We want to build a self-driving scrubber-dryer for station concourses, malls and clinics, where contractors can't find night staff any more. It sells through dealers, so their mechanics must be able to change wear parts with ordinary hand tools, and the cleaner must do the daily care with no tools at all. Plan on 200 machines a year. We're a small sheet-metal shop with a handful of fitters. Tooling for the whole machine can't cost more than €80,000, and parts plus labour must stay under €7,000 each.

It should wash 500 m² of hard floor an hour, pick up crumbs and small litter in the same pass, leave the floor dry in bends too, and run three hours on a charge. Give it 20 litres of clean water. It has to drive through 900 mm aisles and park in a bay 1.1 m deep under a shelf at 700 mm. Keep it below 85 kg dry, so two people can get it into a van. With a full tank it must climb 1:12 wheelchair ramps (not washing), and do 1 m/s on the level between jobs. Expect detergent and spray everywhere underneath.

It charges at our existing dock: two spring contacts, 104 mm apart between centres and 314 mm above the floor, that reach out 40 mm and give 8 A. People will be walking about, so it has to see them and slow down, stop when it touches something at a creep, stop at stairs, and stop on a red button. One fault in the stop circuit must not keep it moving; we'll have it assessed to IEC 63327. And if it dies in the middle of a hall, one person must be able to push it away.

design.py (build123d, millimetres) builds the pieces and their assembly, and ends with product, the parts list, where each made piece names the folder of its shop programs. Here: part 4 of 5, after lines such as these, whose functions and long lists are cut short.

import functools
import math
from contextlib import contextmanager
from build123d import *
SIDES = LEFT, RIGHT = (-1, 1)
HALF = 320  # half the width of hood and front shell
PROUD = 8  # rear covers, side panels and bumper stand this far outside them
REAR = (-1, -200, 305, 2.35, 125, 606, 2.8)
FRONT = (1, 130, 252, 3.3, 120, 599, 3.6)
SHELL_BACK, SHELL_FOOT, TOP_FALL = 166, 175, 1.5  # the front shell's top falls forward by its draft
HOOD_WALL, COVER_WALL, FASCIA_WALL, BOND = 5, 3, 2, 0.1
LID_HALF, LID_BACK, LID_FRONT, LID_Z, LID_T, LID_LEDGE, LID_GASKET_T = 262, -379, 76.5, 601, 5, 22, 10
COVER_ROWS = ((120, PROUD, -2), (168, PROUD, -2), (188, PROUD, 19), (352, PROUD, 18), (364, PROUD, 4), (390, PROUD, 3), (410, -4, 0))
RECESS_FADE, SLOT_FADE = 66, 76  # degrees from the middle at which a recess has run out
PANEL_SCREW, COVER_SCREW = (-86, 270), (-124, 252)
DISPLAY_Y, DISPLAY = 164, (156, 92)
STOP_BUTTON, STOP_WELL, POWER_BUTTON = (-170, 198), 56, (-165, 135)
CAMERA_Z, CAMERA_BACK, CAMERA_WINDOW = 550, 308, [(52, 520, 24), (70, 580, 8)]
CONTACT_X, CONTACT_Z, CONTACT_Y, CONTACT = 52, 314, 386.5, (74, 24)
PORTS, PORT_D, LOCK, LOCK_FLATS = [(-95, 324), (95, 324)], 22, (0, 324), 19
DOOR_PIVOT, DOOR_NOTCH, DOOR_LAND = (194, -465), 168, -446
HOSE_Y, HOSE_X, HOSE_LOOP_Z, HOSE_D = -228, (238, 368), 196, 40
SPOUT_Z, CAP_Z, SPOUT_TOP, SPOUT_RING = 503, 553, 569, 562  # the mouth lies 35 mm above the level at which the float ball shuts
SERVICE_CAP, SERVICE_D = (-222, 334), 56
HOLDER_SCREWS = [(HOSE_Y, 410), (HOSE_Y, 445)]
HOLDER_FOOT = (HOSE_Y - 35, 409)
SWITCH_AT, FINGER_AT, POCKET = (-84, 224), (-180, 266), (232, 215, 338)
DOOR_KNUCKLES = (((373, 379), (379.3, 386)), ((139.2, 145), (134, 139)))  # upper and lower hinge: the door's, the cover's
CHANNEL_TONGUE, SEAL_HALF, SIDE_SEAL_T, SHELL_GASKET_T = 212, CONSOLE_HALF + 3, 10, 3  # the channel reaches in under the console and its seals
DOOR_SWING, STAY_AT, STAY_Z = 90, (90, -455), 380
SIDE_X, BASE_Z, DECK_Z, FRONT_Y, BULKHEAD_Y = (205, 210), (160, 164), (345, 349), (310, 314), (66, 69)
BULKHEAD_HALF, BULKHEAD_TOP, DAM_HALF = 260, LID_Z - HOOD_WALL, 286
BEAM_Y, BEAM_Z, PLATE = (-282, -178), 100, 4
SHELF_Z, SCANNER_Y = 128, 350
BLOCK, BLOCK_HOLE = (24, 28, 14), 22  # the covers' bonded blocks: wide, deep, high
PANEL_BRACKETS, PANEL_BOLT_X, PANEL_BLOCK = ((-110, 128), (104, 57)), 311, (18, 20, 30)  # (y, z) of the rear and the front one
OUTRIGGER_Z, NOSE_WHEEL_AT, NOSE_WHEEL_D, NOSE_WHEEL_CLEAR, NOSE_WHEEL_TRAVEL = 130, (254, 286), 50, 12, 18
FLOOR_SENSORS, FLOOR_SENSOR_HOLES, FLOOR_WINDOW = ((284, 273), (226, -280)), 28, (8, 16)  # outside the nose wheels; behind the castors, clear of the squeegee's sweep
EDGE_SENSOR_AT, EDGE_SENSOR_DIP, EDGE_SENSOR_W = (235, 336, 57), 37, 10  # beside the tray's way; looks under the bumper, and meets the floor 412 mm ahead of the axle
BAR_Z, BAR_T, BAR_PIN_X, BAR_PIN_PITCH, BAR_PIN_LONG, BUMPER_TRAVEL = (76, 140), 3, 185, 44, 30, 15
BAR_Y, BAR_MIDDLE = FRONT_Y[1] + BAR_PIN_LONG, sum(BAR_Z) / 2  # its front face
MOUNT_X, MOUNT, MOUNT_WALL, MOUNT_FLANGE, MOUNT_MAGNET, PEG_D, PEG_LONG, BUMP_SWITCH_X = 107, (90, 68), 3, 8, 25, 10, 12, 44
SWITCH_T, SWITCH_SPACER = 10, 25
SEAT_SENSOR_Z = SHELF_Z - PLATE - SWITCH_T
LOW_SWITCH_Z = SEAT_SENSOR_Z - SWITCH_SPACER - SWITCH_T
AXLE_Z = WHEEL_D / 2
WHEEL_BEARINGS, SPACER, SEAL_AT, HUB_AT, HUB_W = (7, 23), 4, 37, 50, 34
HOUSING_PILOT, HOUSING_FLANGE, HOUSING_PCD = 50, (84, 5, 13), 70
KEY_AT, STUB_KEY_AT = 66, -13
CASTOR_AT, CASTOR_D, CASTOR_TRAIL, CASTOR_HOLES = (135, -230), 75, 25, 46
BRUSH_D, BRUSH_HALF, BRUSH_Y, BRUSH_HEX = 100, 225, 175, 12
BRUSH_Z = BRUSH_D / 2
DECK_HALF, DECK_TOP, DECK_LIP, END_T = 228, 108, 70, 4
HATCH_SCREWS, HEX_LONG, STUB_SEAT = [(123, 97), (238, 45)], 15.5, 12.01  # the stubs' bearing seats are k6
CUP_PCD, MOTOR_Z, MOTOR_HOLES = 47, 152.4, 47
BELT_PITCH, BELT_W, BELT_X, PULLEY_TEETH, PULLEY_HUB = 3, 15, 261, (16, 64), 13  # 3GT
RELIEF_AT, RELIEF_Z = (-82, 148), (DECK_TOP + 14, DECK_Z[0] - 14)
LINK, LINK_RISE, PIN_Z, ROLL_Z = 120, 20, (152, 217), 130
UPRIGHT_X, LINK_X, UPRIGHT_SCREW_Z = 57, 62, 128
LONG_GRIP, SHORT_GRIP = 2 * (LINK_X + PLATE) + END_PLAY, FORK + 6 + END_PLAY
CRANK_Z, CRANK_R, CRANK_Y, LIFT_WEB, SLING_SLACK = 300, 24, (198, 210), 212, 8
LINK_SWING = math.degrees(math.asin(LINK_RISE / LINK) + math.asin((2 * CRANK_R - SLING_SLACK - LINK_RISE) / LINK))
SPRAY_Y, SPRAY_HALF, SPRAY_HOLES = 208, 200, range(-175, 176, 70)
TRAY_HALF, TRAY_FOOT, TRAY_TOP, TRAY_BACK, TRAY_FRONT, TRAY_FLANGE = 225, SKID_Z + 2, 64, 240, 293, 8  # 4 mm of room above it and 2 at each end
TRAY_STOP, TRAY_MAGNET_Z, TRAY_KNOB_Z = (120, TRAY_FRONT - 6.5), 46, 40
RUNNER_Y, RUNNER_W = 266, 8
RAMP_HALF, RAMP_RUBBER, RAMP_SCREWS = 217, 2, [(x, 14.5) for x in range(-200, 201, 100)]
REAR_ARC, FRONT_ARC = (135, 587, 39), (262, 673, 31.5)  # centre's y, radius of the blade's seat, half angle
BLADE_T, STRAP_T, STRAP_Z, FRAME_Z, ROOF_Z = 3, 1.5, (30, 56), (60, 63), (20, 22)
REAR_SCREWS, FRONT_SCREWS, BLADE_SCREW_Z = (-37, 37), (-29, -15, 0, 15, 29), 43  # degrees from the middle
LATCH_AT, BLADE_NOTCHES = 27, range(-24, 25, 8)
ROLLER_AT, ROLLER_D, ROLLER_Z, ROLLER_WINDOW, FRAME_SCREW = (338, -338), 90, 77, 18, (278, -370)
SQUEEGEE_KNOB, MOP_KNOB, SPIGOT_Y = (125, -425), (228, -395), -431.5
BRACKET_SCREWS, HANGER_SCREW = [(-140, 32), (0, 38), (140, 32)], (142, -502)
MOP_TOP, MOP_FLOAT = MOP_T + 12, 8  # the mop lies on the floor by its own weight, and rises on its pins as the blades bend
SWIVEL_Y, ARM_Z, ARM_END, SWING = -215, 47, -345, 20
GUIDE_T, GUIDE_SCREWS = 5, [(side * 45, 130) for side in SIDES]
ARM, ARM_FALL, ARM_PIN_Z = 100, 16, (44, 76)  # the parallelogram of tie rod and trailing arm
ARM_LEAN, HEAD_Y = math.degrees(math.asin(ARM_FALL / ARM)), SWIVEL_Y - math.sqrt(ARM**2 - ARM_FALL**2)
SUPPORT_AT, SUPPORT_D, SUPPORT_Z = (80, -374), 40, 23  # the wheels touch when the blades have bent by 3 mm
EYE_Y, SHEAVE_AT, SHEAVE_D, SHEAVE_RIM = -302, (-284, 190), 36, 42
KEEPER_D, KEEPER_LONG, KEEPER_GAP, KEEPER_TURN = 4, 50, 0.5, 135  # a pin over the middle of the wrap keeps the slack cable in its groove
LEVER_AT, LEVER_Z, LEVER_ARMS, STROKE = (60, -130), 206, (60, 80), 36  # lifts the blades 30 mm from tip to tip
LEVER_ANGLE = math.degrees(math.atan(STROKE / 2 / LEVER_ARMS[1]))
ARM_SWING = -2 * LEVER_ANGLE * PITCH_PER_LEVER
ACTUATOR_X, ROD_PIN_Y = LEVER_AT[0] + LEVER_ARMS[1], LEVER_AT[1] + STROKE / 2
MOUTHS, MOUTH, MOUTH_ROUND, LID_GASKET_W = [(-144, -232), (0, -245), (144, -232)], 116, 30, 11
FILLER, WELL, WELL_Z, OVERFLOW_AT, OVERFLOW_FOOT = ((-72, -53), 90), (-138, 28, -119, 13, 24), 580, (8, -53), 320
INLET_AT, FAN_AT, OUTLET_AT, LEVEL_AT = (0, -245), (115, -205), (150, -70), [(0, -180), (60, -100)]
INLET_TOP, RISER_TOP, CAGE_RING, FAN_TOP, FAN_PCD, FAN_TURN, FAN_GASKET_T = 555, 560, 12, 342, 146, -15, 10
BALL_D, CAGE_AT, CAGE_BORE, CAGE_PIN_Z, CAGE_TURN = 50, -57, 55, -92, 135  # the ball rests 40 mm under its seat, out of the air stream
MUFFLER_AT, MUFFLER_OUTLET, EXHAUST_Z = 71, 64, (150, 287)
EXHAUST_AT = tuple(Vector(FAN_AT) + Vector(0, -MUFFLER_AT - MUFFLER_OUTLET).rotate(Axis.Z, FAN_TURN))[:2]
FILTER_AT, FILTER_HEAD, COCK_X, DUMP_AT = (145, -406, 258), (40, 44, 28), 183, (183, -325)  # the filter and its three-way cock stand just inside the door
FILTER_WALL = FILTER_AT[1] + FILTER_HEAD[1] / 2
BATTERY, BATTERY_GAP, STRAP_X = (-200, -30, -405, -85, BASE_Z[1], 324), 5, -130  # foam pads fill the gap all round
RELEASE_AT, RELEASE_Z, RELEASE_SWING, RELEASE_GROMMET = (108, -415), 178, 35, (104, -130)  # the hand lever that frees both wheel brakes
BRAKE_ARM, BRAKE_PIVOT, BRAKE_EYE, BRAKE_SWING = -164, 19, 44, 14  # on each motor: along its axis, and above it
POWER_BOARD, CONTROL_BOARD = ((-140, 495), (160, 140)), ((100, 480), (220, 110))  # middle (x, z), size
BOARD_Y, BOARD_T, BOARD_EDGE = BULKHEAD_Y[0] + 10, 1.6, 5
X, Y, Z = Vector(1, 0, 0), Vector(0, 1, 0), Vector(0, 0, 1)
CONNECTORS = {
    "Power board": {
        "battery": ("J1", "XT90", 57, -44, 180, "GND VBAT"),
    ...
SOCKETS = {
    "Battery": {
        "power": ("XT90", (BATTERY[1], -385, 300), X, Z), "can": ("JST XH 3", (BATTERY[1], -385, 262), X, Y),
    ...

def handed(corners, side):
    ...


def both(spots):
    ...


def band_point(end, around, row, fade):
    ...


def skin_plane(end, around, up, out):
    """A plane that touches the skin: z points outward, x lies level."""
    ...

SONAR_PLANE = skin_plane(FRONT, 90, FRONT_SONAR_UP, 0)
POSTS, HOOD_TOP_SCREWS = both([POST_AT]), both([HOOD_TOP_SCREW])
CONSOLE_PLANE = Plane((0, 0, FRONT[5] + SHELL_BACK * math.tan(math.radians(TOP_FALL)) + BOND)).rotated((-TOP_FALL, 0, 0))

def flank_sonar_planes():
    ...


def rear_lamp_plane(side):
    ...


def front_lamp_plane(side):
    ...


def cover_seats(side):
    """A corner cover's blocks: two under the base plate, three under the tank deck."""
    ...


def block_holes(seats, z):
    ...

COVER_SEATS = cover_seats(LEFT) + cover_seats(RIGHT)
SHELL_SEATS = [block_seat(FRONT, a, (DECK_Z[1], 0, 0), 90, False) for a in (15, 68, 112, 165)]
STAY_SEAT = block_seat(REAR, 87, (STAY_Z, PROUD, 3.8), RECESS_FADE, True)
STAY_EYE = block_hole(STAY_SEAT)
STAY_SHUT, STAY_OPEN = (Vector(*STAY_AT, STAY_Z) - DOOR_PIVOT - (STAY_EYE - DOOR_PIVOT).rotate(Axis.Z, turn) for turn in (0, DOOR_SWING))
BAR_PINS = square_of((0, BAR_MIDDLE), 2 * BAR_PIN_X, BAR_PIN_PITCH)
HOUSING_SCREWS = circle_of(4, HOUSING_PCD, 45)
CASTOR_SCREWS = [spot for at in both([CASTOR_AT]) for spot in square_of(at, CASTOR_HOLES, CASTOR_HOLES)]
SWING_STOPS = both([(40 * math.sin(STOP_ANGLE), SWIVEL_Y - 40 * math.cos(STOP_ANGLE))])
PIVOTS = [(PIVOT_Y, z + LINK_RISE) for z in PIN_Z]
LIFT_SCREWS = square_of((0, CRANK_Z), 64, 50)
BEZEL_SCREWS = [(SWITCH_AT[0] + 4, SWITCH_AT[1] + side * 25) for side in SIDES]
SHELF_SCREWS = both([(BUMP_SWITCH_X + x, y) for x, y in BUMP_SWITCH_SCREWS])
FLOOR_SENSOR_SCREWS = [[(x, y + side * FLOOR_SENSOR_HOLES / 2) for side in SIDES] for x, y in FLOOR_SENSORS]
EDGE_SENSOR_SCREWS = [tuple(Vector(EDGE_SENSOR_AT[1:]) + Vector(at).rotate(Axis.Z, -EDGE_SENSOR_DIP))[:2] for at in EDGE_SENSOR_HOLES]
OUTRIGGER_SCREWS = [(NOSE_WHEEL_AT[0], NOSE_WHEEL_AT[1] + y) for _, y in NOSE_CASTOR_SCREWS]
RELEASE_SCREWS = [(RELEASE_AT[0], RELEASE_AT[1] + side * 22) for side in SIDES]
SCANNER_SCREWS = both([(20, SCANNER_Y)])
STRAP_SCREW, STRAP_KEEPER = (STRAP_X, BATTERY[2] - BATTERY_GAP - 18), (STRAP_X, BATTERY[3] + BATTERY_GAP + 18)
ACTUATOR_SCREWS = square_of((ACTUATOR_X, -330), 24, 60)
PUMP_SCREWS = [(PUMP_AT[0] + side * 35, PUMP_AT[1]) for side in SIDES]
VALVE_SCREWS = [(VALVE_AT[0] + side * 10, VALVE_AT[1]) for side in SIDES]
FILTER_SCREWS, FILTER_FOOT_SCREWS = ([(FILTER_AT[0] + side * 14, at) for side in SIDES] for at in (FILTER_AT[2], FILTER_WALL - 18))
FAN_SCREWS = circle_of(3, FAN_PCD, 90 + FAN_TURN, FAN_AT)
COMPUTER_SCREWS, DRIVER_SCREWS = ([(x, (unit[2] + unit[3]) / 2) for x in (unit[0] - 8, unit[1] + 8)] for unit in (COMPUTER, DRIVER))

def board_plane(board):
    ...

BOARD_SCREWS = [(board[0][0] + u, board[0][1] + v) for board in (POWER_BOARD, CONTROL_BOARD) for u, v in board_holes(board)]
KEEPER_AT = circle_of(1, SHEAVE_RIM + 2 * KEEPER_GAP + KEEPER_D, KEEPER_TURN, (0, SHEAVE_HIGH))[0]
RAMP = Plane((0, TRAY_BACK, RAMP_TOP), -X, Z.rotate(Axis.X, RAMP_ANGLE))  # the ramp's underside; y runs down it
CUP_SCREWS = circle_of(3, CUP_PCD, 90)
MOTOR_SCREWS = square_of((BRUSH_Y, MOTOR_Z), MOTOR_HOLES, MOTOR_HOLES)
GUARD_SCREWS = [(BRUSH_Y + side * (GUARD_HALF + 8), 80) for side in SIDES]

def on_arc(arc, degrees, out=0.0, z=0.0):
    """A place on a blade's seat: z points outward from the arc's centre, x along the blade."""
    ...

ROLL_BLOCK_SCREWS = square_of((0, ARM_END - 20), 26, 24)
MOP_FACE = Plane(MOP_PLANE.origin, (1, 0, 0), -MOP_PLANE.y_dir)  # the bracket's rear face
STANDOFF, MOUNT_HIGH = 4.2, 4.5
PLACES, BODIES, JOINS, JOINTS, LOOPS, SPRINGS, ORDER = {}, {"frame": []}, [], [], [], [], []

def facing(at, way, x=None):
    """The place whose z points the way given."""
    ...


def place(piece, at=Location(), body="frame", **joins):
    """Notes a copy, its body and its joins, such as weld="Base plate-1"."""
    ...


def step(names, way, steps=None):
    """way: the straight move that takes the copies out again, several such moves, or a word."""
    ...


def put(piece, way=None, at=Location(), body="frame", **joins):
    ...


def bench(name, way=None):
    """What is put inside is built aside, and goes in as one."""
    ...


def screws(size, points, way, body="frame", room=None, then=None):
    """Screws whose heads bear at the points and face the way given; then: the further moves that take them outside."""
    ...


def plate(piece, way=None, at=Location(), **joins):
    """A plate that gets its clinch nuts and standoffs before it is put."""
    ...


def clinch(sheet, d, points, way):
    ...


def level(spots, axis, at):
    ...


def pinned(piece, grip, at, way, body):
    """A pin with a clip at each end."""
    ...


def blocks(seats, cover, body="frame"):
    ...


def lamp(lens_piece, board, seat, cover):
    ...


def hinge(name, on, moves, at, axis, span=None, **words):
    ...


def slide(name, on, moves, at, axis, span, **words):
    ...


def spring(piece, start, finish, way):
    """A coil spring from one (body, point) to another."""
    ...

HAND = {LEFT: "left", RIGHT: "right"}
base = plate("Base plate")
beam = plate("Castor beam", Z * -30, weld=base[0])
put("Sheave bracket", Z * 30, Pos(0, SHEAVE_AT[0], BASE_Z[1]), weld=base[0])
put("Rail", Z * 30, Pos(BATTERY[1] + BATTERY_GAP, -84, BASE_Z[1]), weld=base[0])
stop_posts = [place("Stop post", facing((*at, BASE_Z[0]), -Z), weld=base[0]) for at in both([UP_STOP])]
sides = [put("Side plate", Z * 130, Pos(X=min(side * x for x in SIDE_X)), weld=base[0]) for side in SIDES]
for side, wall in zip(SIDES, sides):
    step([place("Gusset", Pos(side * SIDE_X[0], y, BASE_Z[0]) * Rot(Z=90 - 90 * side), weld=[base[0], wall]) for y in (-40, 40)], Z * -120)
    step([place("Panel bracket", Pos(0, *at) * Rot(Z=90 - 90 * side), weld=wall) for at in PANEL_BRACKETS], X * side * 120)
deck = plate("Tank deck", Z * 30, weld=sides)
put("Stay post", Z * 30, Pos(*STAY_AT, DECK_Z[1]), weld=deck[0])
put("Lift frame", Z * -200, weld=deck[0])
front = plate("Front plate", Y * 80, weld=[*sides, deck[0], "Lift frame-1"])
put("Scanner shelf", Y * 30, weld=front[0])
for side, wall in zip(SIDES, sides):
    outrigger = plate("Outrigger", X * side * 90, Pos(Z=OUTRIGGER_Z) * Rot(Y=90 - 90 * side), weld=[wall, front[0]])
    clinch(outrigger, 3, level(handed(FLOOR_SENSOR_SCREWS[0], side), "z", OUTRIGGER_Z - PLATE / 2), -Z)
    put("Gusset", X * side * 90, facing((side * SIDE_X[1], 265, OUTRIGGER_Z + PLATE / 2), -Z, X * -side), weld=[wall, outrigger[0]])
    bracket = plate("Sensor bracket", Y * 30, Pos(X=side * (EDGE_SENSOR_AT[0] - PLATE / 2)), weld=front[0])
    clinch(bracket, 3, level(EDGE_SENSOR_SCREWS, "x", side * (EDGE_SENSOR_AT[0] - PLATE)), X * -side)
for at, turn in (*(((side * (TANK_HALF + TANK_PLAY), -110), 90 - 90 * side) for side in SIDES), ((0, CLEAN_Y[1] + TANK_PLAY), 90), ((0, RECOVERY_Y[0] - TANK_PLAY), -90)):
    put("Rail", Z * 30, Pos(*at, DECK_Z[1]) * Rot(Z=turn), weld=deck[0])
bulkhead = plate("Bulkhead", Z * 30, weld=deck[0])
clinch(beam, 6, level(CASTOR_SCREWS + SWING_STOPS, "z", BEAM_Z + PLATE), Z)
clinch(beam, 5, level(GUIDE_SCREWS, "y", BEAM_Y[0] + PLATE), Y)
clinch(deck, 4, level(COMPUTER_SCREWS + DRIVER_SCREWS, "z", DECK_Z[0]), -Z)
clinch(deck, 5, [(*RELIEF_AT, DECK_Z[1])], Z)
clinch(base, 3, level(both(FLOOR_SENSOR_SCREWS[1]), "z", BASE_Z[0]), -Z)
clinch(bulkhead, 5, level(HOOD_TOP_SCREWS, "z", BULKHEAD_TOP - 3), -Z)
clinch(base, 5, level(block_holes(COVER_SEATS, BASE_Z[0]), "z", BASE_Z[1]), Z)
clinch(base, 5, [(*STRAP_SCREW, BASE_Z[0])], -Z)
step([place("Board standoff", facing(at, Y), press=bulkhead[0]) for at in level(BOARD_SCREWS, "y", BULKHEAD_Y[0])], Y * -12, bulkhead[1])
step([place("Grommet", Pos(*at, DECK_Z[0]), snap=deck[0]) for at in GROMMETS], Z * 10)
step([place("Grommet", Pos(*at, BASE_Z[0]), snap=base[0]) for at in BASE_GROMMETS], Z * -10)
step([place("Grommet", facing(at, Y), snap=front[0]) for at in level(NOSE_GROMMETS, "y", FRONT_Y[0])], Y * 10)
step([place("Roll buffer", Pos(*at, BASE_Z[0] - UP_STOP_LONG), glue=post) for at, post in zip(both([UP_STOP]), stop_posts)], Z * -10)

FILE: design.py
step([place("Hood post", Pos(*at, DECK_Z[1])) for at in POSTS], Z * 40)
screws("ISO7380 M5x16", level(POSTS, "z", DECK_Z[0]), -Z)

# Pump, valve, main switch, the covers' posts and battery
put("Pump", [Z * 55, Y * -600])
put("Valve", [Z * 5, Y * -600])
screws("ISO7380 M4x10", level(PUMP_SCREWS + VALVE_SCREWS, "z", BASE_Z[0]), -Z)
with bench("main switch", X * -30):
    put("Switch bezel")
    put("Main switch", X * -55, snap="Switch bezel-1")
screws("TAPPING 4.2x16", level(BEZEL_SCREWS, "x", -SIDE_X[0]), X, then=[Y * -450])
for post, at, side in (("Panel post", PANEL_SCREW, LEFT), ("Panel post", PANEL_SCREW, RIGHT), ("Cover post", COVER_SCREW, LEFT)):
    put(post, X * side * 20, facing((side * SIDE_X[1], *at), X * side))
    screws("ISO7380 M5x16", [(side * SIDE_X[0], *at)], X * -side, then=[Y * -450])
put("Battery pad", [X * 30, Y * -400], facing((BATTERY[0] - BATTERY_GAP, -140, 182), X, Y), glue=sides[0])
put("Battery pad", [X * -30, Y * -400], facing((BATTERY[1] + BATTERY_GAP, -134, 186), -X, Y), glue="Rail-1")
put("Shoulder screw 8x3", [Z * 14, Y * -500], Pos(*STRAP_KEEPER, BASE_Z[1]))
put("Lock nut", Z * -12, facing((*STRAP_KEEPER, BASE_Z[0]), -Z))
with bench("battery", [Y * -20, Z * 4, Y * -450]):  # it comes out through the door, after one screw and its plugs
    put("Battery strap")
    for at, inward, along in (*(((y, BATTERY[5] + BATTERY_GAP), -Z, Y) for y in (-320, -170)), ((BATTERY[2] - BATTERY_GAP, 245), Y, Z), ((BATTERY[3] + BATTERY_GAP, 245), -Y, Z)):
        put("Battery pad", inward * 10, facing((STRAP_X, *at), inward, along), glue="Battery strap-1")
    put("Battery", Z * -170)
screws("ISO7380 M5x10", [(*STRAP_SCREW, BASE_Z[1] + 2)], Z, then=[Y * -120])

# Wheel drives and castors
for side in SIDES:
    out, wheel = X * side, f"{HAND[side]} wheel"
    axle = facing((side * SIDE_X[0], 0, AXLE_Z), out, Z)
    with bench(f"{wheel} hub", out * 40):
        housing = put("Wheel housing", None, axle)
        put("Shaft seal", out * -45, axle * Pos(Z=SEAL_AT), press=housing)
        with bench(f"{wheel} axle", out * -90):
            shaft = put("Axle", None, axle, wheel)
            for z in WHEEL_BEARINGS[::-1]:
                step([place("Wheel bearing inner", axle * Pos(Z=z), wheel, press=shaft), place("Wheel bearing outer", axle * Pos(Z=z), press=housing)], out * -65)
                if z == WHEEL_BEARINGS[1]:
                    put("Inner spacer", out * -55, axle * Pos(Z=z - SPACER), wheel)
                    put("Outer spacer", out * -55, axle * Pos(Z=z - SPACER))
            put("Circlip", out * -30, axle * Pos(Z=WHEEL_BEARINGS[0] - 1.25), wheel, snap=shaft)
        put("Bore circlip", out * -35, axle * Pos(Z=WHEEL_BEARINGS[0] - 1.8), snap=housing)
        put("Stub key", Z * 10, axle * Pos(4, 0, STUB_KEY_AT), wheel, press=shaft)
        put("Wheel key", Z * 10, axle * Pos(6.5, 0, KEY_AT), wheel, press=shaft)
    step([place("Wheel motor", axle), place("Wheel motor output", axle, wheel), place("Brake arm", axle, f"{HAND[side]} brake")], [out * -30, Z * -110])
    hinge(f"{HAND[side]} brake", "frame", f"{HAND[side]} brake", (axle * Pos(BRAKE_PIVOT, 0, BRAKE_ARM)).position, X, [0, BRAKE_SWING])
    screws("ISO4762 M6x25", level([(y, AXLE_Z + z) for y, z in HOUSING_SCREWS], "x", side * (SIDE_X[0] + HOUSING_FLANGE[2])), out)
    put("Drive wheel", out * 50, axle, wheel)
    put("Hub washer", out * 10, axle * Pos(Z=HUB_AT + HUB_W), wheel)
    screws("ISO7380 M8x16", [(side * (SIDE_X[0] + HUB_AT + HUB_W + 3), 0, AXLE_Z)], out, wheel)
    hinge(wheel, "frame", wheel, axle.position, -X)

    foot, fork, roller = Pos(side * CASTOR_AT[0], CASTOR_AT[1]), f"{HAND[side]} castor", f"{HAND[side]} castor wheel"
    centre = foot.position + (0, -CASTOR_TRAIL, CASTOR_D / 2)
    step([place("Castor plate", foot), place("Castor fork", foot, fork), place("Castor wheel", facing(centre, X), roller)], Z * -20)
    hinge(fork, "frame", fork, foot.position + Z * 85, Z)
    hinge(roller, fork, roller, centre, -X)
screws("ISO7380 M6x12", level(CASTOR_SCREWS, "z", BEAM_Z - 3), -Z)

# The nose castors hang clear of mats and sills, and catch the nose in a hard stop. The floor under them can rise 30 mm: the foot of a 1:12 ramp asks 24, and leaves the drive wheels 375 N or more
for side in SIDES:
    foot, fork, roller = Pos(side * NOSE_WHEEL_AT[0], NOSE_WHEEL_AT[1]), f"{HAND[side]} nose fork", f"{HAND[side]} nose wheel"
    centre = foot.position + Z * (NOSE_WHEEL_CLEAR + NOSE_WHEEL_D / 2)
    step([place("Nose castor", foot), place("Nose fork", foot, fork), place("Nose wheel", facing(centre, X), roller)], Z * -20)
    slide(fork, "frame", fork, foot.position + Z * 90, Z, (0, NOSE_WHEEL_TRAVEL))
    hinge(roller, fork, roller, centre, -X)
    screws("ISO7380 M6x12", level(handed(OUTRIGGER_SCREWS, side), "z", OUTRIGGER_Z + PLATE / 2), Z, then=[X * side * 80])

# The bumper's bar
step([place("Bumper buffer", facing((side * MOUNT_X, FRONT_Y[1], BAR_MIDDLE), -Y), glue=front[0]) for side in SIDES], Y * 20)
put("Bumper bar", Z * -70, body="bumper")
for x, z in BAR_PINS:
    spring("Bumper spring", ("frame", (x, FRONT_Y[1], z)), ("bumper", (x, BAR_Y - BAR_T, z)), X * math.copysign(120, x) if z > BAR_MIDDLE else Z * -60)
bar_pin = step([place("Shoulder screw 8x30", facing(at, Y)) for at in level(BAR_PINS, "y", FRONT_Y[1])], Y * 45)
step([place("Lock nut", facing(at, -Y)) for at in level(BAR_PINS, "y", FRONT_Y[0])], [Y * -8, Z * -140])

# The deck's lift: half a turn of a crank raises the upper pin of two parallelograms by a sling; lowered, the deck floats.
# For a change of brush the crank stops at 75 degrees: the brush hangs 10 mm above the floor, and is drawn out under the hood
crank_at = facing((0, CRANK_Y[1], CRANK_Z), -Y, X)
step([place("Lift motor"), place("Lift motor shaft", crank_at, "crank")], [Y * 22, Z * -260])
screws("ISO7380 M5x12", level(LIFT_SCREWS, "y", LIFT_WEB), -Y)
put("Crank", Y * -16, crank_at, "crank")
screws("ISO4026 M5x10", [(15, sum(CRANK_Y) / 2, CRANK_Z)], X, "crank", 28)
roller_at = facing((0, CRANK_Y[0], CRANK_Z - CRANK_R), -Y)
put("Crank roller", Y * -10, roller_at, "crank roller")
put("Shoulder screw 8x30", Y * -44, roller_at, "crank")
hinge("deck lift", "frame", "crank", crank_at.position, Y, [0, 180])
hinge("crank roller", "crank", "crank roller", roller_at.position, Y)

# The brush deck
with bench("brush deck", Z * -200):
    put("Brush housing", body="deck")
    put("Drive end plate", X * -20, Pos(X=-DECK_HALF - END_T), "deck", weld="Brush housing-1")
    put("Idle end plate", X * 20, Pos(X=DECK_HALF), "deck", weld="Brush housing-1")
    put("Roll clevis", Z * 20, Pos(0, BRUSH_Y, DECK_TOP) * Rot(Z=90), "deck", weld="Brush housing-1")
    step([place("Tray runner", Pos(side * DECK_HALF, RUNNER_Y) * Rot(Z=90 - 90 * side), "deck", weld=f"{name} end plate-1") for side, name in zip(SIDES, ("Drive", "Idle"))], Z * -10)
    stops = [place("Tray stop", Pos(*at), "deck", weld="Brush housing-1") for at in both([TRAY_STOP])]
    step(stops, Z * -10)
    bar = Pos(0, SPRAY_Y, DECK_TOP + 5)
    put("Spray bar", Z * 20, bar, "deck", weld="Brush housing-1")
    put("Bar plug", X * -12, bar * facing((-SPRAY_HALF + 8, 0, 0), -X), "deck", press="Spray bar-1")
    put("Bar elbow", X * 12, bar * Pos(X=SPRAY_HALF), "deck", press="Spray bar-1")
    step([place("Roll buffer", facing((side * 51, BRUSH_Y, DECK_TOP), -Z), "deck", glue="Brush housing-1") for side in SIDES], Z * 10)
    magnets = [place("Tray magnet", facing((x, y + 1.5, TRAY_MAGNET_Z), Y), "deck", glue=stop) for (x, y), stop in zip(both([TRAY_STOP]), stops)]
    step(magnets, Y * 20)
    put("Eye bolt", Z * 12, Pos(*RELIEF_AT, DECK_TOP), "deck")
    put("Lock nut M5", Z * -12, facing((*RELIEF_AT, DECK_TOP - 2), -Z), "deck")
    put("Brush", Z * -110, facing((0, BRUSH_Y, BRUSH_Z), X, -Z), "brush")
    put("Brush hatch", X * 20, Pos(X=DECK_HALF + END_T), "deck")
    step([place("Thumb screw", facing(at, X), "deck") for at in level(HATCH_SCREWS, "x", DECK_HALF + 2 * END_T)], X * 12)
    for side, stub, plates in ((LEFT, "Drive stub", 1), (RIGHT, "Idle stub", 2)):
        out, face = X * side, (side * (DECK_HALF + plates * END_T), BRUSH_Y, BRUSH_Z)
        end = facing(face, out, -Z)
        with bench(stub.lower(), out * 25):
            shaft, cup = put(stub, None, end, "brush"), place("Bearing cup", facing(face, out, Y * side), "deck")
            for z in (0, 8):
                step([place("Brush bearing inner", end * Pos(Z=z), "brush", press=shaft), place("Brush bearing outer", end * Pos(Z=z), "deck", press=cup)], out * 42)
            put("Stub clip", Z * 14, end * Pos(Z=16.05), "brush")
            step([cup], out * 42)
        screws("ISO7380 M4x8", level([(BRUSH_Y + y, BRUSH_Z + z) for y, z in CUP_SCREWS], "x", face[0] + side * 4), out, "deck")
    motor_at = facing((-DECK_HALF, BRUSH_Y, MOTOR_Z), -X, Z)
    step([place("Brush motor", motor_at, "deck"), place("Brush motor shaft", motor_at, "brush motor")], [X * 46, Z * 80])
    screws("ISO7380 M4x10", level(MOTOR_SCREWS, "x", -DECK_HALF - END_T), -X, "deck")
    put("Brush pulley", X * -22, facing((-BELT_X, BRUSH_Y, BRUSH_Z), -X, -Z), "brush")
    screws("ISO4026 M4x5", [(-BELT_X, BRUSH_Y, BRUSH_Z - 10.5)], -Z, "brush", 35)
    with bench("belt", X * -30):
        put("Belt", None, facing((-BELT_X, BRUSH_Y, BRUSH_Z), X, Y), "deck")
        put("Motor pulley", [Z * -70, X * -30], facing((-BELT_X, BRUSH_Y, MOTOR_Z), -X, Z), "brush motor")
    screws("ISO4026 M4x5", [(PULLEY_HUB - BELT_X, BRUSH_Y, MOTOR_Z + 8.5)], Z, "brush motor")
    put("Belt guard", X * -50, body="deck")
    screws("ISO7380 M4x8", level(GUARD_SCREWS, "x", -DECK_HALF - END_T - 4), -X, "deck")
    with bench("yoke", Z * 40):
        put("Pivot block", body="yoke")
        for side in SIDES:
            put("Bush", Y * side * 8, facing((0, BRUSH_Y + side * 20, ROLL_Z), Y * side), "yoke", press="Pivot block-1")
            put("Upright", X * side * 10, Pos(X=side * (UPRIGHT_X + 2) - 2), "yoke")
            screws("ISO7380 M5x16", [(side * (UPRIGHT_X + PLATE), BRUSH_Y, UPRIGHT_SCREW_Z)], X * side, "yoke")
    pinned("Short pin", SHORT_GRIP, (0, BRUSH_Y, ROLL_Z), -Y, "deck")
for z, (y, pivot_z), height in zip(PIN_Z, PIVOTS, ("lower", "upper")):
    for side in SIDES:
        link = f"{height} {HAND[side]} link"
        at = facing((side * LINK_X, BRUSH_Y, z), X * side, (0, y - BRUSH_Y, LINK_RISE))
        with bench(link, [X * side * 20, Vector(0, -60, PIN_Z[1] - 15 - z), X * side * 300]):
            name = put("Swing link", None, at, link)
            step([place("Bush", at * facing((x, 0, 0), -Z), link, press=name) for x in (0, LINK)], X * side * -8)
        hinge(link, "frame", link, (side * LINK_X, y, pivot_z), -X)
        if link != "upper left link":
            LOOPS.append({"between": [link, "yoke"], "at": (side * LINK_X, BRUSH_Y, z), "axis": (1, 0, 0)})
    pinned("Long pin", LONG_GRIP, (0, y, pivot_z), X, "frame")
    pinned("Long pin", LONG_GRIP, (0, BRUSH_Y, z), X, "yoke")
put("Eye bolt", [Z * -12, Y * -48, Z * -350], facing((*RELIEF_AT, DECK_Z[0]), -Z, X))
spring("Relief spring", ("deck", (*RELIEF_AT, RELIEF_Z[0])), ("frame", (*RELIEF_AT, RELIEF_Z[1])), [Y * -48, Z * -350])
hinge("yoke", "upper left link", "yoke", (-LINK_X, BRUSH_Y, PIN_Z[1]), X, [0, LINK_SWING])
hinge("deck roll", "yoke", "deck", (0, BRUSH_Y, ROLL_Z), Y, [-2, 2], after={"deck lift": 90}, holds_by="load")
hinge("brush", "deck", "brush", (0, BRUSH_Y, BRUSH_Z), X)
hinge("brush motor", "deck", "brush motor", motor_at.position, X)

# The squeegee's swivel and cable lift
put("Swivel bush", Z * -8, facing((0, SWIVEL_Y, BEAM_Z), -Z), press=beam[0])
put("Swivel bush", Z * 8, facing((0, SWIVEL_Y, BASE_Z[1]), Z), press=base[0])
screws("ISO4762 M6x10", level(SWING_STOPS, "z", BEAM_Z), -Z)
with bench("swivel", Z * -80):
    put("Swivel plate", None, Pos(Y=SWIVEL_Y), "swivel")
    put("Swivel yoke", Z * -12, Pos(Y=SWIVEL_Y), "swivel", weld="Swivel plate-1")
    put("Swivel pin", Z * 12, Pos(Y=SWIVEL_Y), "swivel", weld="Swivel plate-1")
put("Circlip", Z * 14, Pos(0, SWIVEL_Y, BASE_Z[1] + 1.1), "swivel", snap="Swivel pin-1")
put("Centring guide", Z * -80)
screws("ISO7380 M5x12", level(GUIDE_SCREWS, "y", BEAM_Y[0] - GUIDE_T), -Y, then=[Z * -80])
hinge("squeegee swing", "frame", "swivel", (0, SWIVEL_Y, BEAM_Z), Z, [-SWING, SWING])
put("Sheave", Z * 40, facing((0, *SHEAVE_AT), X), "sheave")
pinned("Short pin", SHORT_GRIP, (0, *SHEAVE_AT), X, "frame")
put("Cable keeper", X * (KEEPER_LONG + 5), PLACES["Sheave bracket"][0] * facing((-KEEPER_LONG / 2, *KEEPER_AT), X), press="Sheave bracket-1")
hinge("sheave", "frame", "sheave", (0, *SHEAVE_AT), -X)
put("Lever post", [Z * 55, Y * -400], Pos(*LEVER_AT, BASE_Z[1]))
screws("ISO7380 M6x16", [(*LEVER_AT, BASE_Z[0])], -Z)
lever_at = Pos(*LEVER_AT, LEVER_Z) * Rot(Z=LEVER_ANGLE)
with bench("lever", Z * 10):
    put("Lift lever", None, lever_at, "lever")
    put("Bush", Z * -8, facing(lever_at.position, -Z), "lever", press="Lift lever-1")
put("Shoulder screw 10x6", Z * 22, Pos(*LEVER_AT, LEVER_Z - 1))
step([place("Actuator"), place("Actuator rod", body="rod")], Y * -300)
screws("ISO7380 M5x12", level(ACTUATOR_SCREWS, "z", BASE_Z[0]), -Z)
put("Rod pin", [Z * 40, Y * -400], Pos(ACTUATOR_X, ROD_PIN_Y, LEVER_Z - 8), "rod", press="Actuator rod-1")
# The rod runs 9 mm further out, which slackens the cable by 7 mm, so that the squeegee swings and follows the floor
slide("squeegee lift", "frame", "rod", (ACTUATOR_X, -220, LEVER_Z + 2), -Y, (0, STROKE))
hinge("lift lever", "frame", "lever", lever_at.position, Z)
LOOPS.append({"between": ["lever", "rod"], "type": "slot", "at": (ACTUATOR_X, ROD_PIN_Y, LEVER_Z + 2), "axis": (0, 0, 1), "along": tuple(lever_at.x_axis.direction)})

# Fan and electronics
fan_at = Pos(*FAN_AT, FAN_TOP) * Rot(Z=FAN_TURN)
with bench("fan", [Z * -12, Y * -260]):
    step([place("Fan", fan_at), place("Fan impeller", fan_at, "impeller")], None)
    put("Fan gasket", Z * 10, fan_at, glue="Fan-1")
    outlet = fan_at * facing((0, -MUFFLER_AT, -25), -Y, -Z)
    with bench("muffler", outlet.z_axis.direction * 20):
        put("Hose clip", outlet.z_axis.direction * -14, outlet * Pos(Z=3), clamp=put("Muffler", None, outlet, press="Fan-1"))  # the clip squeezes its rubber socket
screws("ISO10642 M4x12", level(FAN_SCREWS, "z", DECK_Z[1]), Z)
hinge("fan", "frame", "impeller", fan_at.position - Z * 60, Z)
put("Hose clip", [Z * -20, Y * -200], Pos(*EXHAUST_AT, EXHAUST_Z[1] - 14) * Rot(Z=-90), clamp="Exhaust hose-1")
put("Exhaust hose", Z * -140, Pos(*EXHAUST_AT, EXHAUST_Z[0]), press="Muffler-1")  # leads the damp air out under the chassis
step([place("Release base"), place("Release lever", body="release")], Y * -120)
screws("ISO7380 M5x12", level(RELEASE_SCREWS, "z", BASE_Z[0]), -Z)
hinge("brake release", "frame", "release", (*RELEASE_AT, RELEASE_Z), X, [0, RELEASE_SWING], holds_by=["Release base-1", "Release lever-1"])
# The cock leads the clean tank to the filter, shuts it off at 90 degrees so that the bowl can come off, and empties it onto a floor gully at 180
cock_at = Pos(COCK_X, *FILTER_AT[1:])
with bench("filter", [Z * 2, Y * -130]):
    bracket = plate("Filter bracket")
    clinch(bracket, 5, level(FILTER_FOOT_SCREWS, "z", BASE_Z[1] + 3), Z)
    with bench("cock", Y * -40):
        put("Water filter", None, Pos(FILTER_AT))
        step([place("Drain cock", cock_at), place("Cock handle", cock_at, "cock")], X * 30)
    screws("ISO7380 M4x10", level(FILTER_SCREWS, "y", FILTER_WALL + 3), Y)
screws("ISO7380 M5x12", level(FILTER_FOOT_SCREWS, "z", BASE_Z[0]), -Z)
hinge("drain cock", "frame", "cock", cock_at.position - Y * 8, Y, [0, 180], holds_by=["Drain cock-1", "Cock handle-1"])
put("Power board", Y * 40, board_plane(POWER_BOARD).location)
put("Control board", Y * 40, board_plane(CONTROL_BOARD).location)
screws("ISO7380 M3x8", level(BOARD_SCREWS, "y", BOARD_Y + BOARD_T), Y)
put("Computer", Z * 30)
put("Wheel driver", Z * 30)
screws("ISO7380 M4x10", level(COMPUTER_SCREWS + DRIVER_SCREWS, "z", DECK_Z[1] + 3), Z)
put("Scanner", Y * 60, Pos(0, SCANNER_Y, SHELF_Z))
screws("ISO7380 M3x8", level(SCANNER_SCREWS, "z", SHELF_Z - PLATE), -Z)
for at, spots, z in zip(FLOOR_SENSORS, FLOOR_SENSOR_SCREWS, (OUTRIGGER_Z + PLATE / 2, BASE_Z[1])):
    for side in SIDES:
        put("Floor sensor", [Z * 10, X * side * 80], Pos(side * at[0], at[1], z))
        screws("ISO7380 M3x8", level(handed(spots, side), "z", z + 2), Z, then=[X * side * 80])
for side in SIDES:
    put("Edge sensor", Y * 60, Pos(*handed([EDGE_SENSOR_AT], side)[0]) * Pos(X=side * EDGE_SENSOR_W / 2) * Rot(X=-EDGE_SENSOR_DIP))
    screws("ISO7380 M3x16", level(EDGE_SENSOR_SCREWS, "x", side * (EDGE_SENSOR_AT[0] + EDGE_SENSOR_W)), X * side)
step([place("Bumper switch", Pos(side * BUMP_SWITCH_X, 0, SHELF_Z)) for side in SIDES], Y * 30)
step([place("Seat sensor", Pos(side * BUMP_SWITCH_X, 0, SEAT_SENSOR_Z)) for side in SIDES], Y * 30)
step([place("Switch spacer", Pos(*at, LOW_SWITCH_Z + SWITCH_T)) for at in SHELF_SCREWS], Z * -30)
screws("ISO7380 M3x30", level(SHELF_SCREWS, "z", SHELF_Z + SWITCH_T), Z, then=[Y * 40])
step([place("Bumper switch", Pos(side * BUMP_SWITCH_X, 0, LOW_SWITCH_Z)) for side in SIDES], Y * 30)
screws("ISO7380 M3x16", level(SHELF_SCREWS, "z", LOW_SWITCH_Z), -Z)


def tank_fitting(piece, tank, at, long, grommet="Tank grommet"):
    foot = Pos(*at, DECK_Z[1])
    put(piece, Z * -long, foot, press=put(grommet, Z * -12, foot, snap=tank))


# Tanks; their pipes are hot-gas welded in
with bench("recovery tank", Z * 60):
    tank = put("Recovery tank", rests=deck[0])
    put("Inlet pipe", Z * -215, Pos(*INLET_AT), weld=tank)
    put("Air riser", Z * -220, Pos(*FAN_AT), weld=tank)
    put("Drain spigot", Z * -10, Pos(HOSE_X[0], HOSE_Y), weld=tank)
    tank_fitting("Full switch", tank, LEVEL_AT[0], 200, "Deep tank grommet")
    cage_at = Pos(*FAN_AT, RISER_TOP) * Rot(Z=CAGE_TURN)
    with bench("float", Z * 165):
        put("Float cage", None, cage_at)
        put("O-ring", Z * -14, cage_at * Pos(Z=-CAGE_RING), press=["Float cage-1", "Air riser-1"])
        put("Float ball", Z * -65, cage_at * Pos(CAGE_AT, 0, CAGE_PIN_Z + 2 + BALL_D / 2))
        put("Cage pin", cage_at.y_axis.direction * 65, cage_at * facing((CAGE_AT, -30, CAGE_PIN_Z), Y), glue="Float cage-1")
    put("Basket", Z * 120, Pos(*INLET_AT, INLET_TOP), rests="Inlet pipe-1")
with bench("clean tank", Z * 60):
    tank = put("Clean tank", rests=deck[0])
    put("Overflow pipe", Z * -240, Pos(*OVERFLOW_AT), weld=tank)
    tank_fitting("Tank outlet", tank, OUTLET_AT, 20)
    tank_fitting("Empty switch", tank, LEVEL_AT[1], 50)
    put("Filler cap", Z * 35, Pos(*FILLER[0], WELL_Z), rests=tank)

# Rear covers and door; a fixture places their blocks and lugs by the holes while the glue sets
for side in SIDES:
    title = HAND[side].title()
    with bench(f"{HAND[side]} corner", [Z * -1, X * side * 130]):
        cover = put(f"{title} corner cover")
        blocks(cover_seats(side), cover)
        lamp(f"{title} rear lens", "Green lamp board", rear_lamp_plane(side), cover)
        if side == LEFT:
            put("Finger cup", X * 20, glue=cover)
        else:
            step([place(f"{height} cover lug", glue=cover) for height in ("Upper", "Lower")], Y * 10)
screws("ISO7380 M5x20", level(block_holes(COVER_SEATS, BASE_Z[0]), "z", BASE_Z[0] - BLOCK[2]), -Z)
screws("ISO7380 M5x12", level(block_holes(COVER_SEATS, DECK_Z[0]), "z", DECK_Z[1]), Z)
screws("ISO7380 M5x12", [(-HALF - PROUD - BOND, *COVER_SCREW)], -X)
lock_at = facing((LOCK[0], band_point(REAR, 90, COVER_ROWS[3], RECESS_FADE).Y, LOCK[1]), -Y, X)
with bench("door", Y * -60) as door_steps:
    door = put("Rear door", body="door")
    step([place(f"{height} door lug", body="door", glue=door) for height in ("Upper", "Lower")], Y * 20)
    step([place("Rear sonar", facing((x, -490.5, z), -Y), "door", glue=door) for x, z in PORTS], Y * -30)
    blocks([STAY_SEAT], door, "door")
    step([place("Door lock", lock_at, "door"), place("Lock barrel", lock_at, "lock barrel")], Y * -30)
    put("Panel nut M22", Y * 25, lock_at * Pos(Z=-COVER_WALL - 4.3), "door")
put("Door pin", Z * 15, Pos(*DOOR_PIVOT, DOOR_KNUCKLES[0][1][1] - 11), glue="Upper cover lug-1")
put("Door pin", Z * -15, Pos(*DOOR_PIVOT, DOOR_KNUCKLES[1][1][0]), glue="Lower cover lug-1")
put("Lock tongue", [Y * 2.4, Z * -15, Y * 10, Z * -320], lock_at * Pos(Z=-24), "lock barrel")
put("Lock washer", [Y * 10, Z * -320], lock_at * Pos(Z=-25), "lock barrel")
screws("ISO7380 M4x8", [lock_at.position + Y * 25], Y, "lock barrel", then=[Z * -320])
put("Door stay", Z * 30, facing(STAY_EYE + Z * 0.1, Z, STAY_SHUT), "stay")
put("Shoulder screw 6x3", Z * 14, Pos(*STAY_AT, STAY_Z))
put("Shoulder screw 6x3", Z * 14, Pos(STAY_EYE), "door")
hinge("door stay", "door", "stay", STAY_EYE + Z, Z)
LOOPS.append({"between": ["stay", "frame"], "type": "slot", "at": (*STAY_AT, STAY_Z + 1), "axis": (0, 0, 1), "along": tuple(STAY_SHUT.normalized())})
hinge("door", "frame", "door", (*DOOR_PIVOT, 260), Z, [0, DOOR_SWING], after={"door lock": 90}, holds_by="hand")
hinge("door lock", "door", "lock barrel", lock_at.position, Y, [0, 90], holds_by=["Door lock-1", "Lock barrel-1"])

# Hood, lid and drain hose
with bench("hood", Z * 600):
    put("Hood")
    put("Hose holder", X * 30)
    screws("TAPPING 4.2x19", [(HALF - HOOD_WALL - inward, y, z) for (y, z), inward in zip(HOLDER_SCREWS, (1.4, 2.7))], -X, room=60, then=[Z * -420])
    screws("TAPPING 4.2x13", [(HALF + 1, *HOLDER_FOOT)], X)
screws("ISO10642 M5x16", level(POSTS, "z", LID_Z), Z)
screws("ISO10642 M5x12", level(HOOD_TOP_SCREWS, "z", LID_Z), Z)
put("Console seal", Z * 20, Pos(Z=BULKHEAD_TOP), glue=bulkhead[0])
with bench("lid", Z * 30):
    put("Lid", body="lid")
    step([place("Lid gasket", Pos(*at, LID_Z - LID_GASKET_T), "lid", glue="Lid-1") for at in MOUTHS], Z * -10)
slide("lid", "frame", "lid", (0, (LID_BACK + LID_FRONT) / 2, LID_Z), Z, (0, 150), loose=True)
with bench("drain hose", Z * -420):
    put("Drain hose", press="Drain spigot-1")
    put("Hose clip", Z * 25, Pos(HOSE_X[0], HOSE_Y, 322), clamp="Drain hose-1")
with bench("spout", [Z * 16, X * 60]):
    spout = put("Drain spout", None, Pos(HOSE_X[1], HOSE_Y, SPOUT_Z) * Rot(Z=-90), glue="Drain hose-1")
    put("O-ring", Z * 10, Pos(HOSE_X[1], HOSE_Y, SPOUT_RING), press=[spout, "Drain cap-1"])
    put("Drain cap", Z * 18, Pos(HOSE_X[1], HOSE_Y, CAP_Z))
put("Service cap", [X * 10, Y * 70], facing((HALF + PROUD, *SERVICE_CAP), X), snap="Right corner cover-1")

# Side panels: three screws each, all reached from outside, give way to the wheels
for side in SIDES:
    seats = [Plane((side * PANEL_BOLT_X, y - way * PLATE / 2, z), X, Y * way) for way, (y, z) in zip(SIDES, PANEL_BRACKETS)]
    with bench(f"{HAND[side]} panel", X * side * 70):
        panel = put(f"{HAND[side].title()} side panel")
        for seat in seats:
            put("Block insert", seat.z_dir * 10, seat.location, press=put("Panel block", X * side * -10, seat.location, glue=panel))
    for seat in seats:
        screws("ISO7380 M5x12", [seat.offset(PLATE).origin], seat.z_dir)
    screws("ISO7380 M5x20", [(side * (HALF + PROUD), *PANEL_SCREW)], X * side)

# Front shell, tray and bumper
with bench("front", Y * 320) as shell_steps:
    shell = put("Front shell")
    for side in SIDES:
        flange = put("Shell flange", Y * -10, Pos(Y=SHELL_BACK + 1.5) * Rot(Z=90 - 90 * side), glue=shell)
        put("Shell gasket", Y * -10, Pos(Y=SHELL_BACK - SHELL_GASKET_T / 2) * Rot(Z=90 - 90 * side), glue=flange)
        lamp(f"{HAND[side].title()} front lens", "Blue lamp board", front_lamp_plane(side), shell)
    put("Flank pocket", X * -30, glue=shell)
    blocks(SHELL_SEATS, shell)
    for seat in flank_sonar_planes():
        put("Flank sonar", seat.z_dir * -8, seat.location, glue=shell)
    put("Fascia", Y * 260, glue=shell)
    put("Front sonar", Y * 30, glue=shell)
    put("Sonar rim", Y * 10, SONAR_PLANE.location, glue=shell)
    with bench("camera", Y * 80):
        put("Camera pod", glue=shell)
        put("Camera", Y * 60)
        screws("ISO7380 M3x8", level(both([(22.5, CAMERA_Z)]), "y", CAMERA_BACK - 3), -Y)
    put("Contact plate", Y * 15, glue=shell)
    for side in SIDES:
        at = facing((side * CONTACT_X, CONTACT_Y + 1.5, CONTACT_Z), -Y, X)
        with bench(f"{HAND[side]} contact", Y * 25):
            put("Contact stud", Y * 22, at, press=put("Charging contact", None, at, glue="Contact plate-1"))
        for z in (10.5, 14.5):  # the wire's ring lies between them
            put("Contact nut", Y * -14, at * Pos(Z=z))
    top = CONSOLE_PLANE.z_dir
    with bench("console", top * 60):
        put("Console", None, CONSOLE_PLANE.location, glue=shell)
        put("Display", top * -10, CONSOLE_PLANE.location * Pos(Y=DISPLAY_Y), glue="Console-1")
        put("Power button", top * 40, CONSOLE_PLANE.location * Pos(*POWER_BUTTON, LID_T))
        put("Panel nut M16", top * -45, CONSOLE_PLANE.location * Pos(*POWER_BUTTON, -4))
    step([place("Side seal", Pos(X=side * (SEAL_HALF - SIDE_SEAL_T / 2)), glue="Console-1") for side in SIDES], [Z * -1, Y * -70])
    stop_at = CONSOLE_PLANE.location * Pos(*STOP_BUTTON, 1 - BOND)
    put("Stop plate", top * 10, stop_at * Pos(Z=-1))
    step([place("Stop button", stop_at), place("Stop mushroom", stop_at, "stop")], top * 50)
    put("Panel nut M22", top * -45, stop_at * Pos(Z=-COVER_WALL - 5))
screws("ISO7380 M5x12", level(block_holes(SHELL_SEATS, DECK_Z[1]), "z", DECK_Z[0]), -Z)
slide("stop button", "frame", "stop", stop_at.position, -top, (0, 4), holds_by=["Stop button-1", "Stop mushroom-1"])
with bench("tray", Y * 160):  # a drawer: it slides in on its runners up to the magnets
    put("Debris tray", body="deck", magnet=magnets)
    for side in SIDES:
        put("Tray end", X * side * 10, Pos(X=side * (TRAY_HALF + 0.5) - 0.5), "deck", weld="Debris tray-1")
    for piece in ("Tray lip", "Lip strap"):
        put(piece, RAMP.y_dir * 20, RAMP.location, "deck")
    screws("ISO7380 M3x6", level(RAMP_SCREWS, RAMP, 1), RAMP.z_dir, "deck")
    put("Thumb screw", Y * 12, facing((0, TRAY_FRONT, TRAY_KNOB_Z), Y), "deck")
    put("Lock nut M5", Y * -12, facing((0, TRAY_FRONT - 1, TRAY_KNOB_Z), -Y), "deck")
# The bumper is for touches at creeping speed, to which scanner, camera and sonars slow the robot near anything. Pushed right in, it is still 5 mm ahead of the contacts and 7 mm off the scanner
with bench("bumper", Y * 240):
    put("Bumper", body="bumper")
    for side in SIDES:
        with bench(f"{HAND[side]} mount", Y * -30):
            mount = put("Bumper mount", None, Pos(Z=BAR_MIDDLE) * Rot(Y=90 - 90 * side), "bumper", glue="Bumper-1")
            step([place("Bumper magnet", facing((side * MOUNT_X + way * MOUNT_MAGNET, BAR_Y, BAR_MIDDLE), Y), "bumper", glue=mount, magnet="Bumper bar-1") for way in SIDES], Y * -10)
            wall = facing((side * (MOUNT_X - MOUNT[0] / 2 + MOUNT_WALL), BAR_Y + MOUNT_WALL, SEAT_SENSOR_Z + SWITCH_T / 2), X * side, Y) * Rot(Y=1)
            put("Seat magnet", [X * side * 5, Y * 60], wall * Pos(15, 0, BOND / 2), "bumper", glue=mount)
slide("bumper", "frame", "bumper", (BAR_PIN_X, BAR_Y, BAR_PINS[-1][1]), -Y, (0, BUMPER_TRAVEL))

# The squeegee's parallelogram: it rises level, and the tie rod sets its tilt
lean = Rot(X=ARM_LEAN)
rod_at, arm_at = (Pos(0, SWIVEL_Y, z) * lean for z in ARM_PIN_Z)
rod_end, arm_end = ((at * Pos(Y=-ARM)).position for at in (rod_at, arm_at))


def rod_spacers(at, body):
    step([place("Rod spacer", facing(at + X * side * 7.1, X * side), body) for side in SIDES], Z * -25)


with bench("arm", Z * -70):
    put("Arm head", body="head")
    roll_at = facing((0, ARM_END, ARM_Z), -Y, Z)
    put("Roll pin", Y * 50, roll_at, "head", weld="Arm head-1")
    put("Roll block", Y * -50, body="squeegee")
    put("Roll clip", Z * -20, roll_at * Pos(Z=40.05), "head")
    with bench("carrier", Z * 20):
        put("Carrier", body="squeegee")
        for side in SIDES:
            at, wheel = facing((side * SUPPORT_AT[0], SUPPORT_AT[1], SUPPORT_Z), X * side), f"{HAND[side]} support wheel"
            put("Support wheel", X * side * 10, at, wheel)
            put("Shoulder screw 8x16", X * side * 30, at, "squeegee")
            put("Lock nut", X * side * -12, at * facing((0, 0, -3), -Z), "squeegee")
            hinge(wheel, "squeegee", wheel, at.position, -X)
    screws("TAPPING 4.2x16", level(ROLL_BLOCK_SCREWS, "z", FRAME_Z[1] + 3), Z, "squeegee")
    with bench("upper link", Z * 30):
        put("Trailing arm", None, arm_at, "arm")
        for side in SIDES:
            step([place("Bush", facing(at + X * side * 20, X * side), "arm", press="Trailing arm-1") for at in (arm_at.position, arm_end)], X * side * 8)
        eye_at = arm_at * Pos(0, EYE_Y - SWIVEL_Y, 10)
        put("Eye bolt", eye_at.z_axis.direction * 12, eye_at, "arm")
    pinned("Short pin", SHORT_GRIP, tuple(arm_end), X, "head")
    put("Tie rod", Z * -30, rod_at, "tie rod")
    rod_spacers(rod_end, "head")
    pinned("Short pin", SHORT_GRIP, tuple(rod_end), X, "head")
pinned("Short pin", SHORT_GRIP, tuple(arm_at.position), X, "swivel")
rod_spacers(rod_at.position, "swivel")
pinned("Short pin", SHORT_GRIP, tuple(rod_at.position), X, "swivel")
hinge("squeegee pitch", "swivel", "arm", arm_at.position, -X, [0, ARM_SWING])
hinge("arm head", "arm", "head", arm_end, X)
hinge("tie rod", "swivel", "tie rod", rod_at.position, -X)
LOOPS.append({"between": ["tie rod", "head"], "at": tuple(rod_end), "axis": (1, 0, 0)})
hinge("squeegee roll", "head", "squeegee", (0, ARM_END - 20, ARM_Z), Y, [-2.9, 2.9], after={"squeegee lift": 0.75 * STROKE}, holds_by="load")

# Squeegee and mop
with bench("squeegee", Y * -300):
    frame = put("Squeegee frame", body="squeegee")
    for wall in ("Rear wall", "Front wall"):
        put(wall, Z * -10, body="squeegee", weld=frame)
    roof = put("Chamber roof", Z * -10, body="squeegee", weld=["Rear wall-1", "Front wall-1"])
    put("Suction spigot", Z * 50, Pos(Y=SPIGOT_Y), "squeegee", weld=[frame, roof])
    step([place("Roller boss", Pos(*at, FRAME_Z[1]), "squeegee", weld=frame) for at in both([ROLLER_AT])], Z * 10)
    step([place("Weld stud", Pos(*at, FRAME_Z[1]), "squeegee", weld=frame) for at in both([SQUEEGEE_KNOB, MOP_KNOB])], Z * 10)
    put("Front blade", Y * 20, body="squeegee")
    put("Front strap", Y * 20, body="squeegee")
    put("Rear blade", Y * -20, body="squeegee")
    with bench("rear strap", Y * -20):
        put("Long strap", body="squeegee")
        put("Toggle latch", on_arc(REAR_ARC, LATCH_AT).z_dir * 10, on_arc(REAR_ARC, LATCH_AT, BLADE_T + STRAP_T, BLADE_SCREW_Z).location, "squeegee", weld=["Long strap-1", "Short strap-1"])
        put("Short strap", Y * 10, body="squeegee")
    for arc, spots, way in ((REAR_ARC, REAR_SCREWS, 1), (FRONT_ARC, FRONT_SCREWS, -1)):
        for degrees in spots:
            seat = on_arc(arc, degrees, way * (BLADE_T + STRAP_T), BLADE_SCREW_Z)
            screws("ISO7380 M4x8", [seat.origin], seat.z_dir * way, "squeegee")
    for side in SIDES:
        at, roller = Pos(side * ROLLER_AT[0], ROLLER_AT[1], ROLLER_Z), f"{HAND[side]} guide roller"
        screws("ISO4026 M6x40", [at.position + Z * 28], Z, "squeegee", 14)
        put("Roller sleeve", Z * 30, at, "squeegee")
        put("Guide roller", Z * 30, at, roller)
        put("Roller washer", Z * 10, at * Pos(Z=20), "squeegee")
        put("Dome nut", Z * 10, at * Pos(Z=21.6), "squeegee")
        hinge(roller, "squeegee", roller, at.position, Z)
    screws("ISO4762 M6x10", level(both([FRAME_SCREW]), "z", FRAME_Z[1]), Z, "squeegee")
step([place("Knob", Pos(*at, FRAME_Z[1] + 3), "squeegee") for at in both([SQUEEGEE_KNOB])], Z * 20)
with bench("mop", [Z * 22, Y * -150]):
    put("Mop plate", body="mop")
    put("Mop pad", X * 400, body="mop", glue="Mop plate-1")  # hook-and-loop tape
    put("Mop hanger", Z * 20, body="squeegee")
    mop_pin = step([place("Shoulder screw 8x20", Pos(*at, MOP_TOP), "mop") for at in both([HANGER_SCREW])], Z * 34)
    put("Mop bracket", MOP_FACE.z_dir * 30, body="squeegee")
    screws("TAPPING 4.2x13", level(BRACKET_SCREWS, MOP_FACE, 0), MOP_FACE.z_dir, "squeegee")
step([place("Knob", Pos(*at, FRAME_Z[1] + 2), "squeegee") for at in both([MOP_KNOB])], Z * 20)
slide("mop float", "squeegee", "mop", (*HANGER_SCREW, MOP_TOP + 14), Z, (0, MOP_FLOAT), holds_by="load")

# ---------------------------------------------------------------- wiring
# Free lengths from end or hold to the next, in the order of each harness's runs
FREE = {
    "Battery": [175, 53, 165, 105, 105, 155, 69, 142],
    "Charge": [305, 430, 54, 50, 50],
    "Wheel power": [140],
    "Computer power": [255, 55],
    "Board link": [125],
    "Console": [340, 60, 95],
    "Left wheel motor": [550],
    "Right wheel motor": [590],
    "Brush motor": [365],
    "Fan motor": [335, 63, 140],
    "Tools": [130, 85, 120, 100, 95, 225, 160, 105, 105, 95],
    "Driver bus": [205],
    "Computer bus": [135, 55],
    "Display": [275],
    "Camera": [370],
    "Scanner": [215, 90, 60],
    "Left nose": [180, 75, 120, 135, 175, 100, 80, 72, 180, 42, 24, 72, 95],
    "Left face": [95, 170, 165, 120, 365, 70, 60, 60, 39, 90],
    "Right nose": [210, 135, 175, 100, 80, 72, 180, 42, 24, 72, 95],
    "Right face": [135, 365, 70, 60, 60, 39, 90, 170, 200],
    "Rear": [185, 130, 105, 130, 120, 115, 155, 100, 125, 160, 160, 160, 170, 65, 140, 105, 120, 175, 110, 175, 110, 190, 135],
    "Tank hose": [370],
    "Feed hose": [200, 160, 245],
    "Pump hose": [37],
    "Spray hose": [240],
}
HARNESSES, MOUNTING = [], []
COLOURS = {"GND": "black", "+5V": "orange", "AUX24": "red", "TOOLS": "red", "+12V": "yellow", "CANH": "yellow", "CANL": "green"}
POWER, CONTROL = "Power board", "Control board"


def tie(sheet, at, normal, along, d, way, steps=MOUNTING, body="frame"):
    """A tie round a bundle of diameter d, on a mount that is stuck to the bare chassis or a cover."""
    mount = place("Tie mount", facing(at, normal, along), body, glue=sheet)
    step([mount], [normal * 8, way], steps)
    return {"tie": mount, "at": tuple(Vector(at) + normal * (MOUNT_HIGH + d / 2)), "along": tuple(along)}


def under(x, y, along, d):
    return tie(deck[0], (x, y, DECK_Z[0]), -Z, along, d, Z * -350 if y > 100 else Y * -(y + 550))


def over(x, y, along, d):
    return tie(deck[0], (x, y, DECK_Z[1]), Z, along, d, Z * 260)


def on_shell(around, up, d, level_run=False):
    """The front shell carries its own wires. A service loop in each lets it stand 200 mm off, for the plugs and the fuses."""
    seat = skin_plane(FRONT, around, up, -COVER_WALL - BOND / 2 - abs(around - 90) / 150)
    return tie(shell, seat.origin, -seat.z_dir, seat.x_dir if level_run else -seat.y_dir, d, seat.z_dir * -100 + Y * -200, shell_steps)


def fork(at, along):
    return {"at": at, "along": tuple(along)}


def end(copy, by, at, out, row=X, **words):
    return {"on": copy, "by": by, "at": tuple(at), "out": tuple(out), "row": tuple(row), **words}


def socket(unit, name, **words):
    return end(f"{unit}-1", *SOCKETS[unit][name], **words)


def floor_plug(k):
    at = PLACES["Floor sensor"][k - 1].position
    way = X * -math.copysign(1, at.X * at.Y)
    return end(f"Floor sensor-{k}", "JST PH 3", at + way * 6 + Z * 10, way, Y)


def header(board, name, **words):
    return {"board": f"{board}-1", "ref": CONNECTORS[board][name][0], **words}


def fanned(board, name, *groups):
    """Wires from a board's connector, pin after pin, to each (end, count, size, amps) in turn."""
    pins = enumerate(CONNECTORS[board][name][5].split(), 1)
    return [[net, f"board.{pin}", f"{to}.{k}", f"{size} {COLOURS.get(net, 'white')}", amps] for to, count, size, amps in groups for k, (pin, net) in zip(range(1, count + 1), pins)]


def harness(name, ends, holds, runs, cover=None, after="Bumper switch-4", **contents):
    lengths, laid = iter(FREE.get(name, ())), []
    for run in runs:
        via = [item for stop in run[:-1] for item in ([stop, next(lengths, 0)] if isinstance(stop, str) else [stop])] + run[-1:]
        laid.append({"via": via, "cover": cover} if cover else via)
    HARNESSES.append({"name": name, "after": after, "ends": ends, "holds": holds, "runs": laid, **contents})


def lead(name, first, last, way=(), cover=None, **contents):
    """A harness without branches, by way of holds and points."""
    holds = {f"hold {k}": stop for k, stop in enumerate(way, 1) if isinstance(stop, dict)}
    run = [f"hold {k}" if isinstance(stop, dict) else stop for k, stop in enumerate(way, 1)]
    start = "board" if "board" in first else "start"
    harness(name, {start: first, "unit": last}, holds, [[start, *run, "unit"]], cover, **contents)


def cable(kind, d, start="start", **words):
    return [{"kind": kind, "d": d, "from": start, "to": "unit", **words}]


# Power
harness(
    "Battery",
    {"board": header(POWER, "battery"), "pack": socket("Battery", "power"), "switch": end("Main switch-1", "screw", (52 - HALF, SWITCH_AT[0] + 4, SWITCH_AT[1]), X, Y, pitch=12)},
    {"tie": under(-170, 40, -Y, 13), "side": tie(sides[0], (-SIDE_X[0], -42, 285), X, -Z, 13, Y * -500), "fork": fork((-165, -5, 318), (0, -0.7, -0.7)),
     **{name: under(x, y, -Y, 13) for name, x, y in (("front", -55, -95), ("middle", -55, -195), ("rear", -50, -295))}},
    [["board", (-175, 125, 350), "tie", "fork"], ["fork", (-110, -40, 305), "front", "middle", "rear", (15, -345, 318), "pack"], ["fork", "side", (-180, -60, 235), (-215, -78, 224), "switch"]],
    wires=[["GND", "board.1", "pack.1", "AWG8 black silicone", 29], ["PACK", "pack.2", "switch.1", "AWG8 red silicone", 29], ["VBAT", "board.2", "switch.2", "AWG8 red silicone", 29]],
)
harness(
    "Charge",
    {"board": header(POWER, "charge"), **{HAND[side]: end(f"Contact nut-{2 + side}", "ring M4", (side * CONTACT_X, CONTACT_Y - 12.2, CONTACT_Z), X * -side, -Y) for side in SIDES}},
    {"deck": over(-55, 190, Y, 6), "shell": on_shell(90, 12, 6), "fork": fork((0, 362, 335), -Z)},
    [["board", (-150, 125, 510), (-60, 140, 400), "deck", (-110, 250, 490), (-60, 335, 495), "shell", "fork"], ["fork", "left"], ["fork", "right"]],
    wires=[["CHARGE", "board.1", "right.1", "AWG16 red silicone", 8], ["GND", "board.2", "left.1", "AWG16 black silicone", 8]],
)
lead("Wheel power", header(POWER, "wheels"), socket("Wheel driver", "power"), [(-185, 150, 420)], wires=[["GND", "board.1", "unit.1", "AWG12 black silicone", 13], ["WHEELS", "board.2", "unit.2", "AWG12 red silicone", 13]])
lead("Computer power", header(POWER, "computer"), socket("Computer", "power"), [(-50, 130, 490), over(-15, 175, Y, 4)], "twisted", wires=fanned(POWER, "computer", ("unit", 2, "AWG20", 3)))
lead("Board link", header(POWER, "link"), header(CONTROL, "link"), [(-35, 135, 490)], wires=fanned(POWER, "link", ("unit", 16, "AWG22", 1.2)))
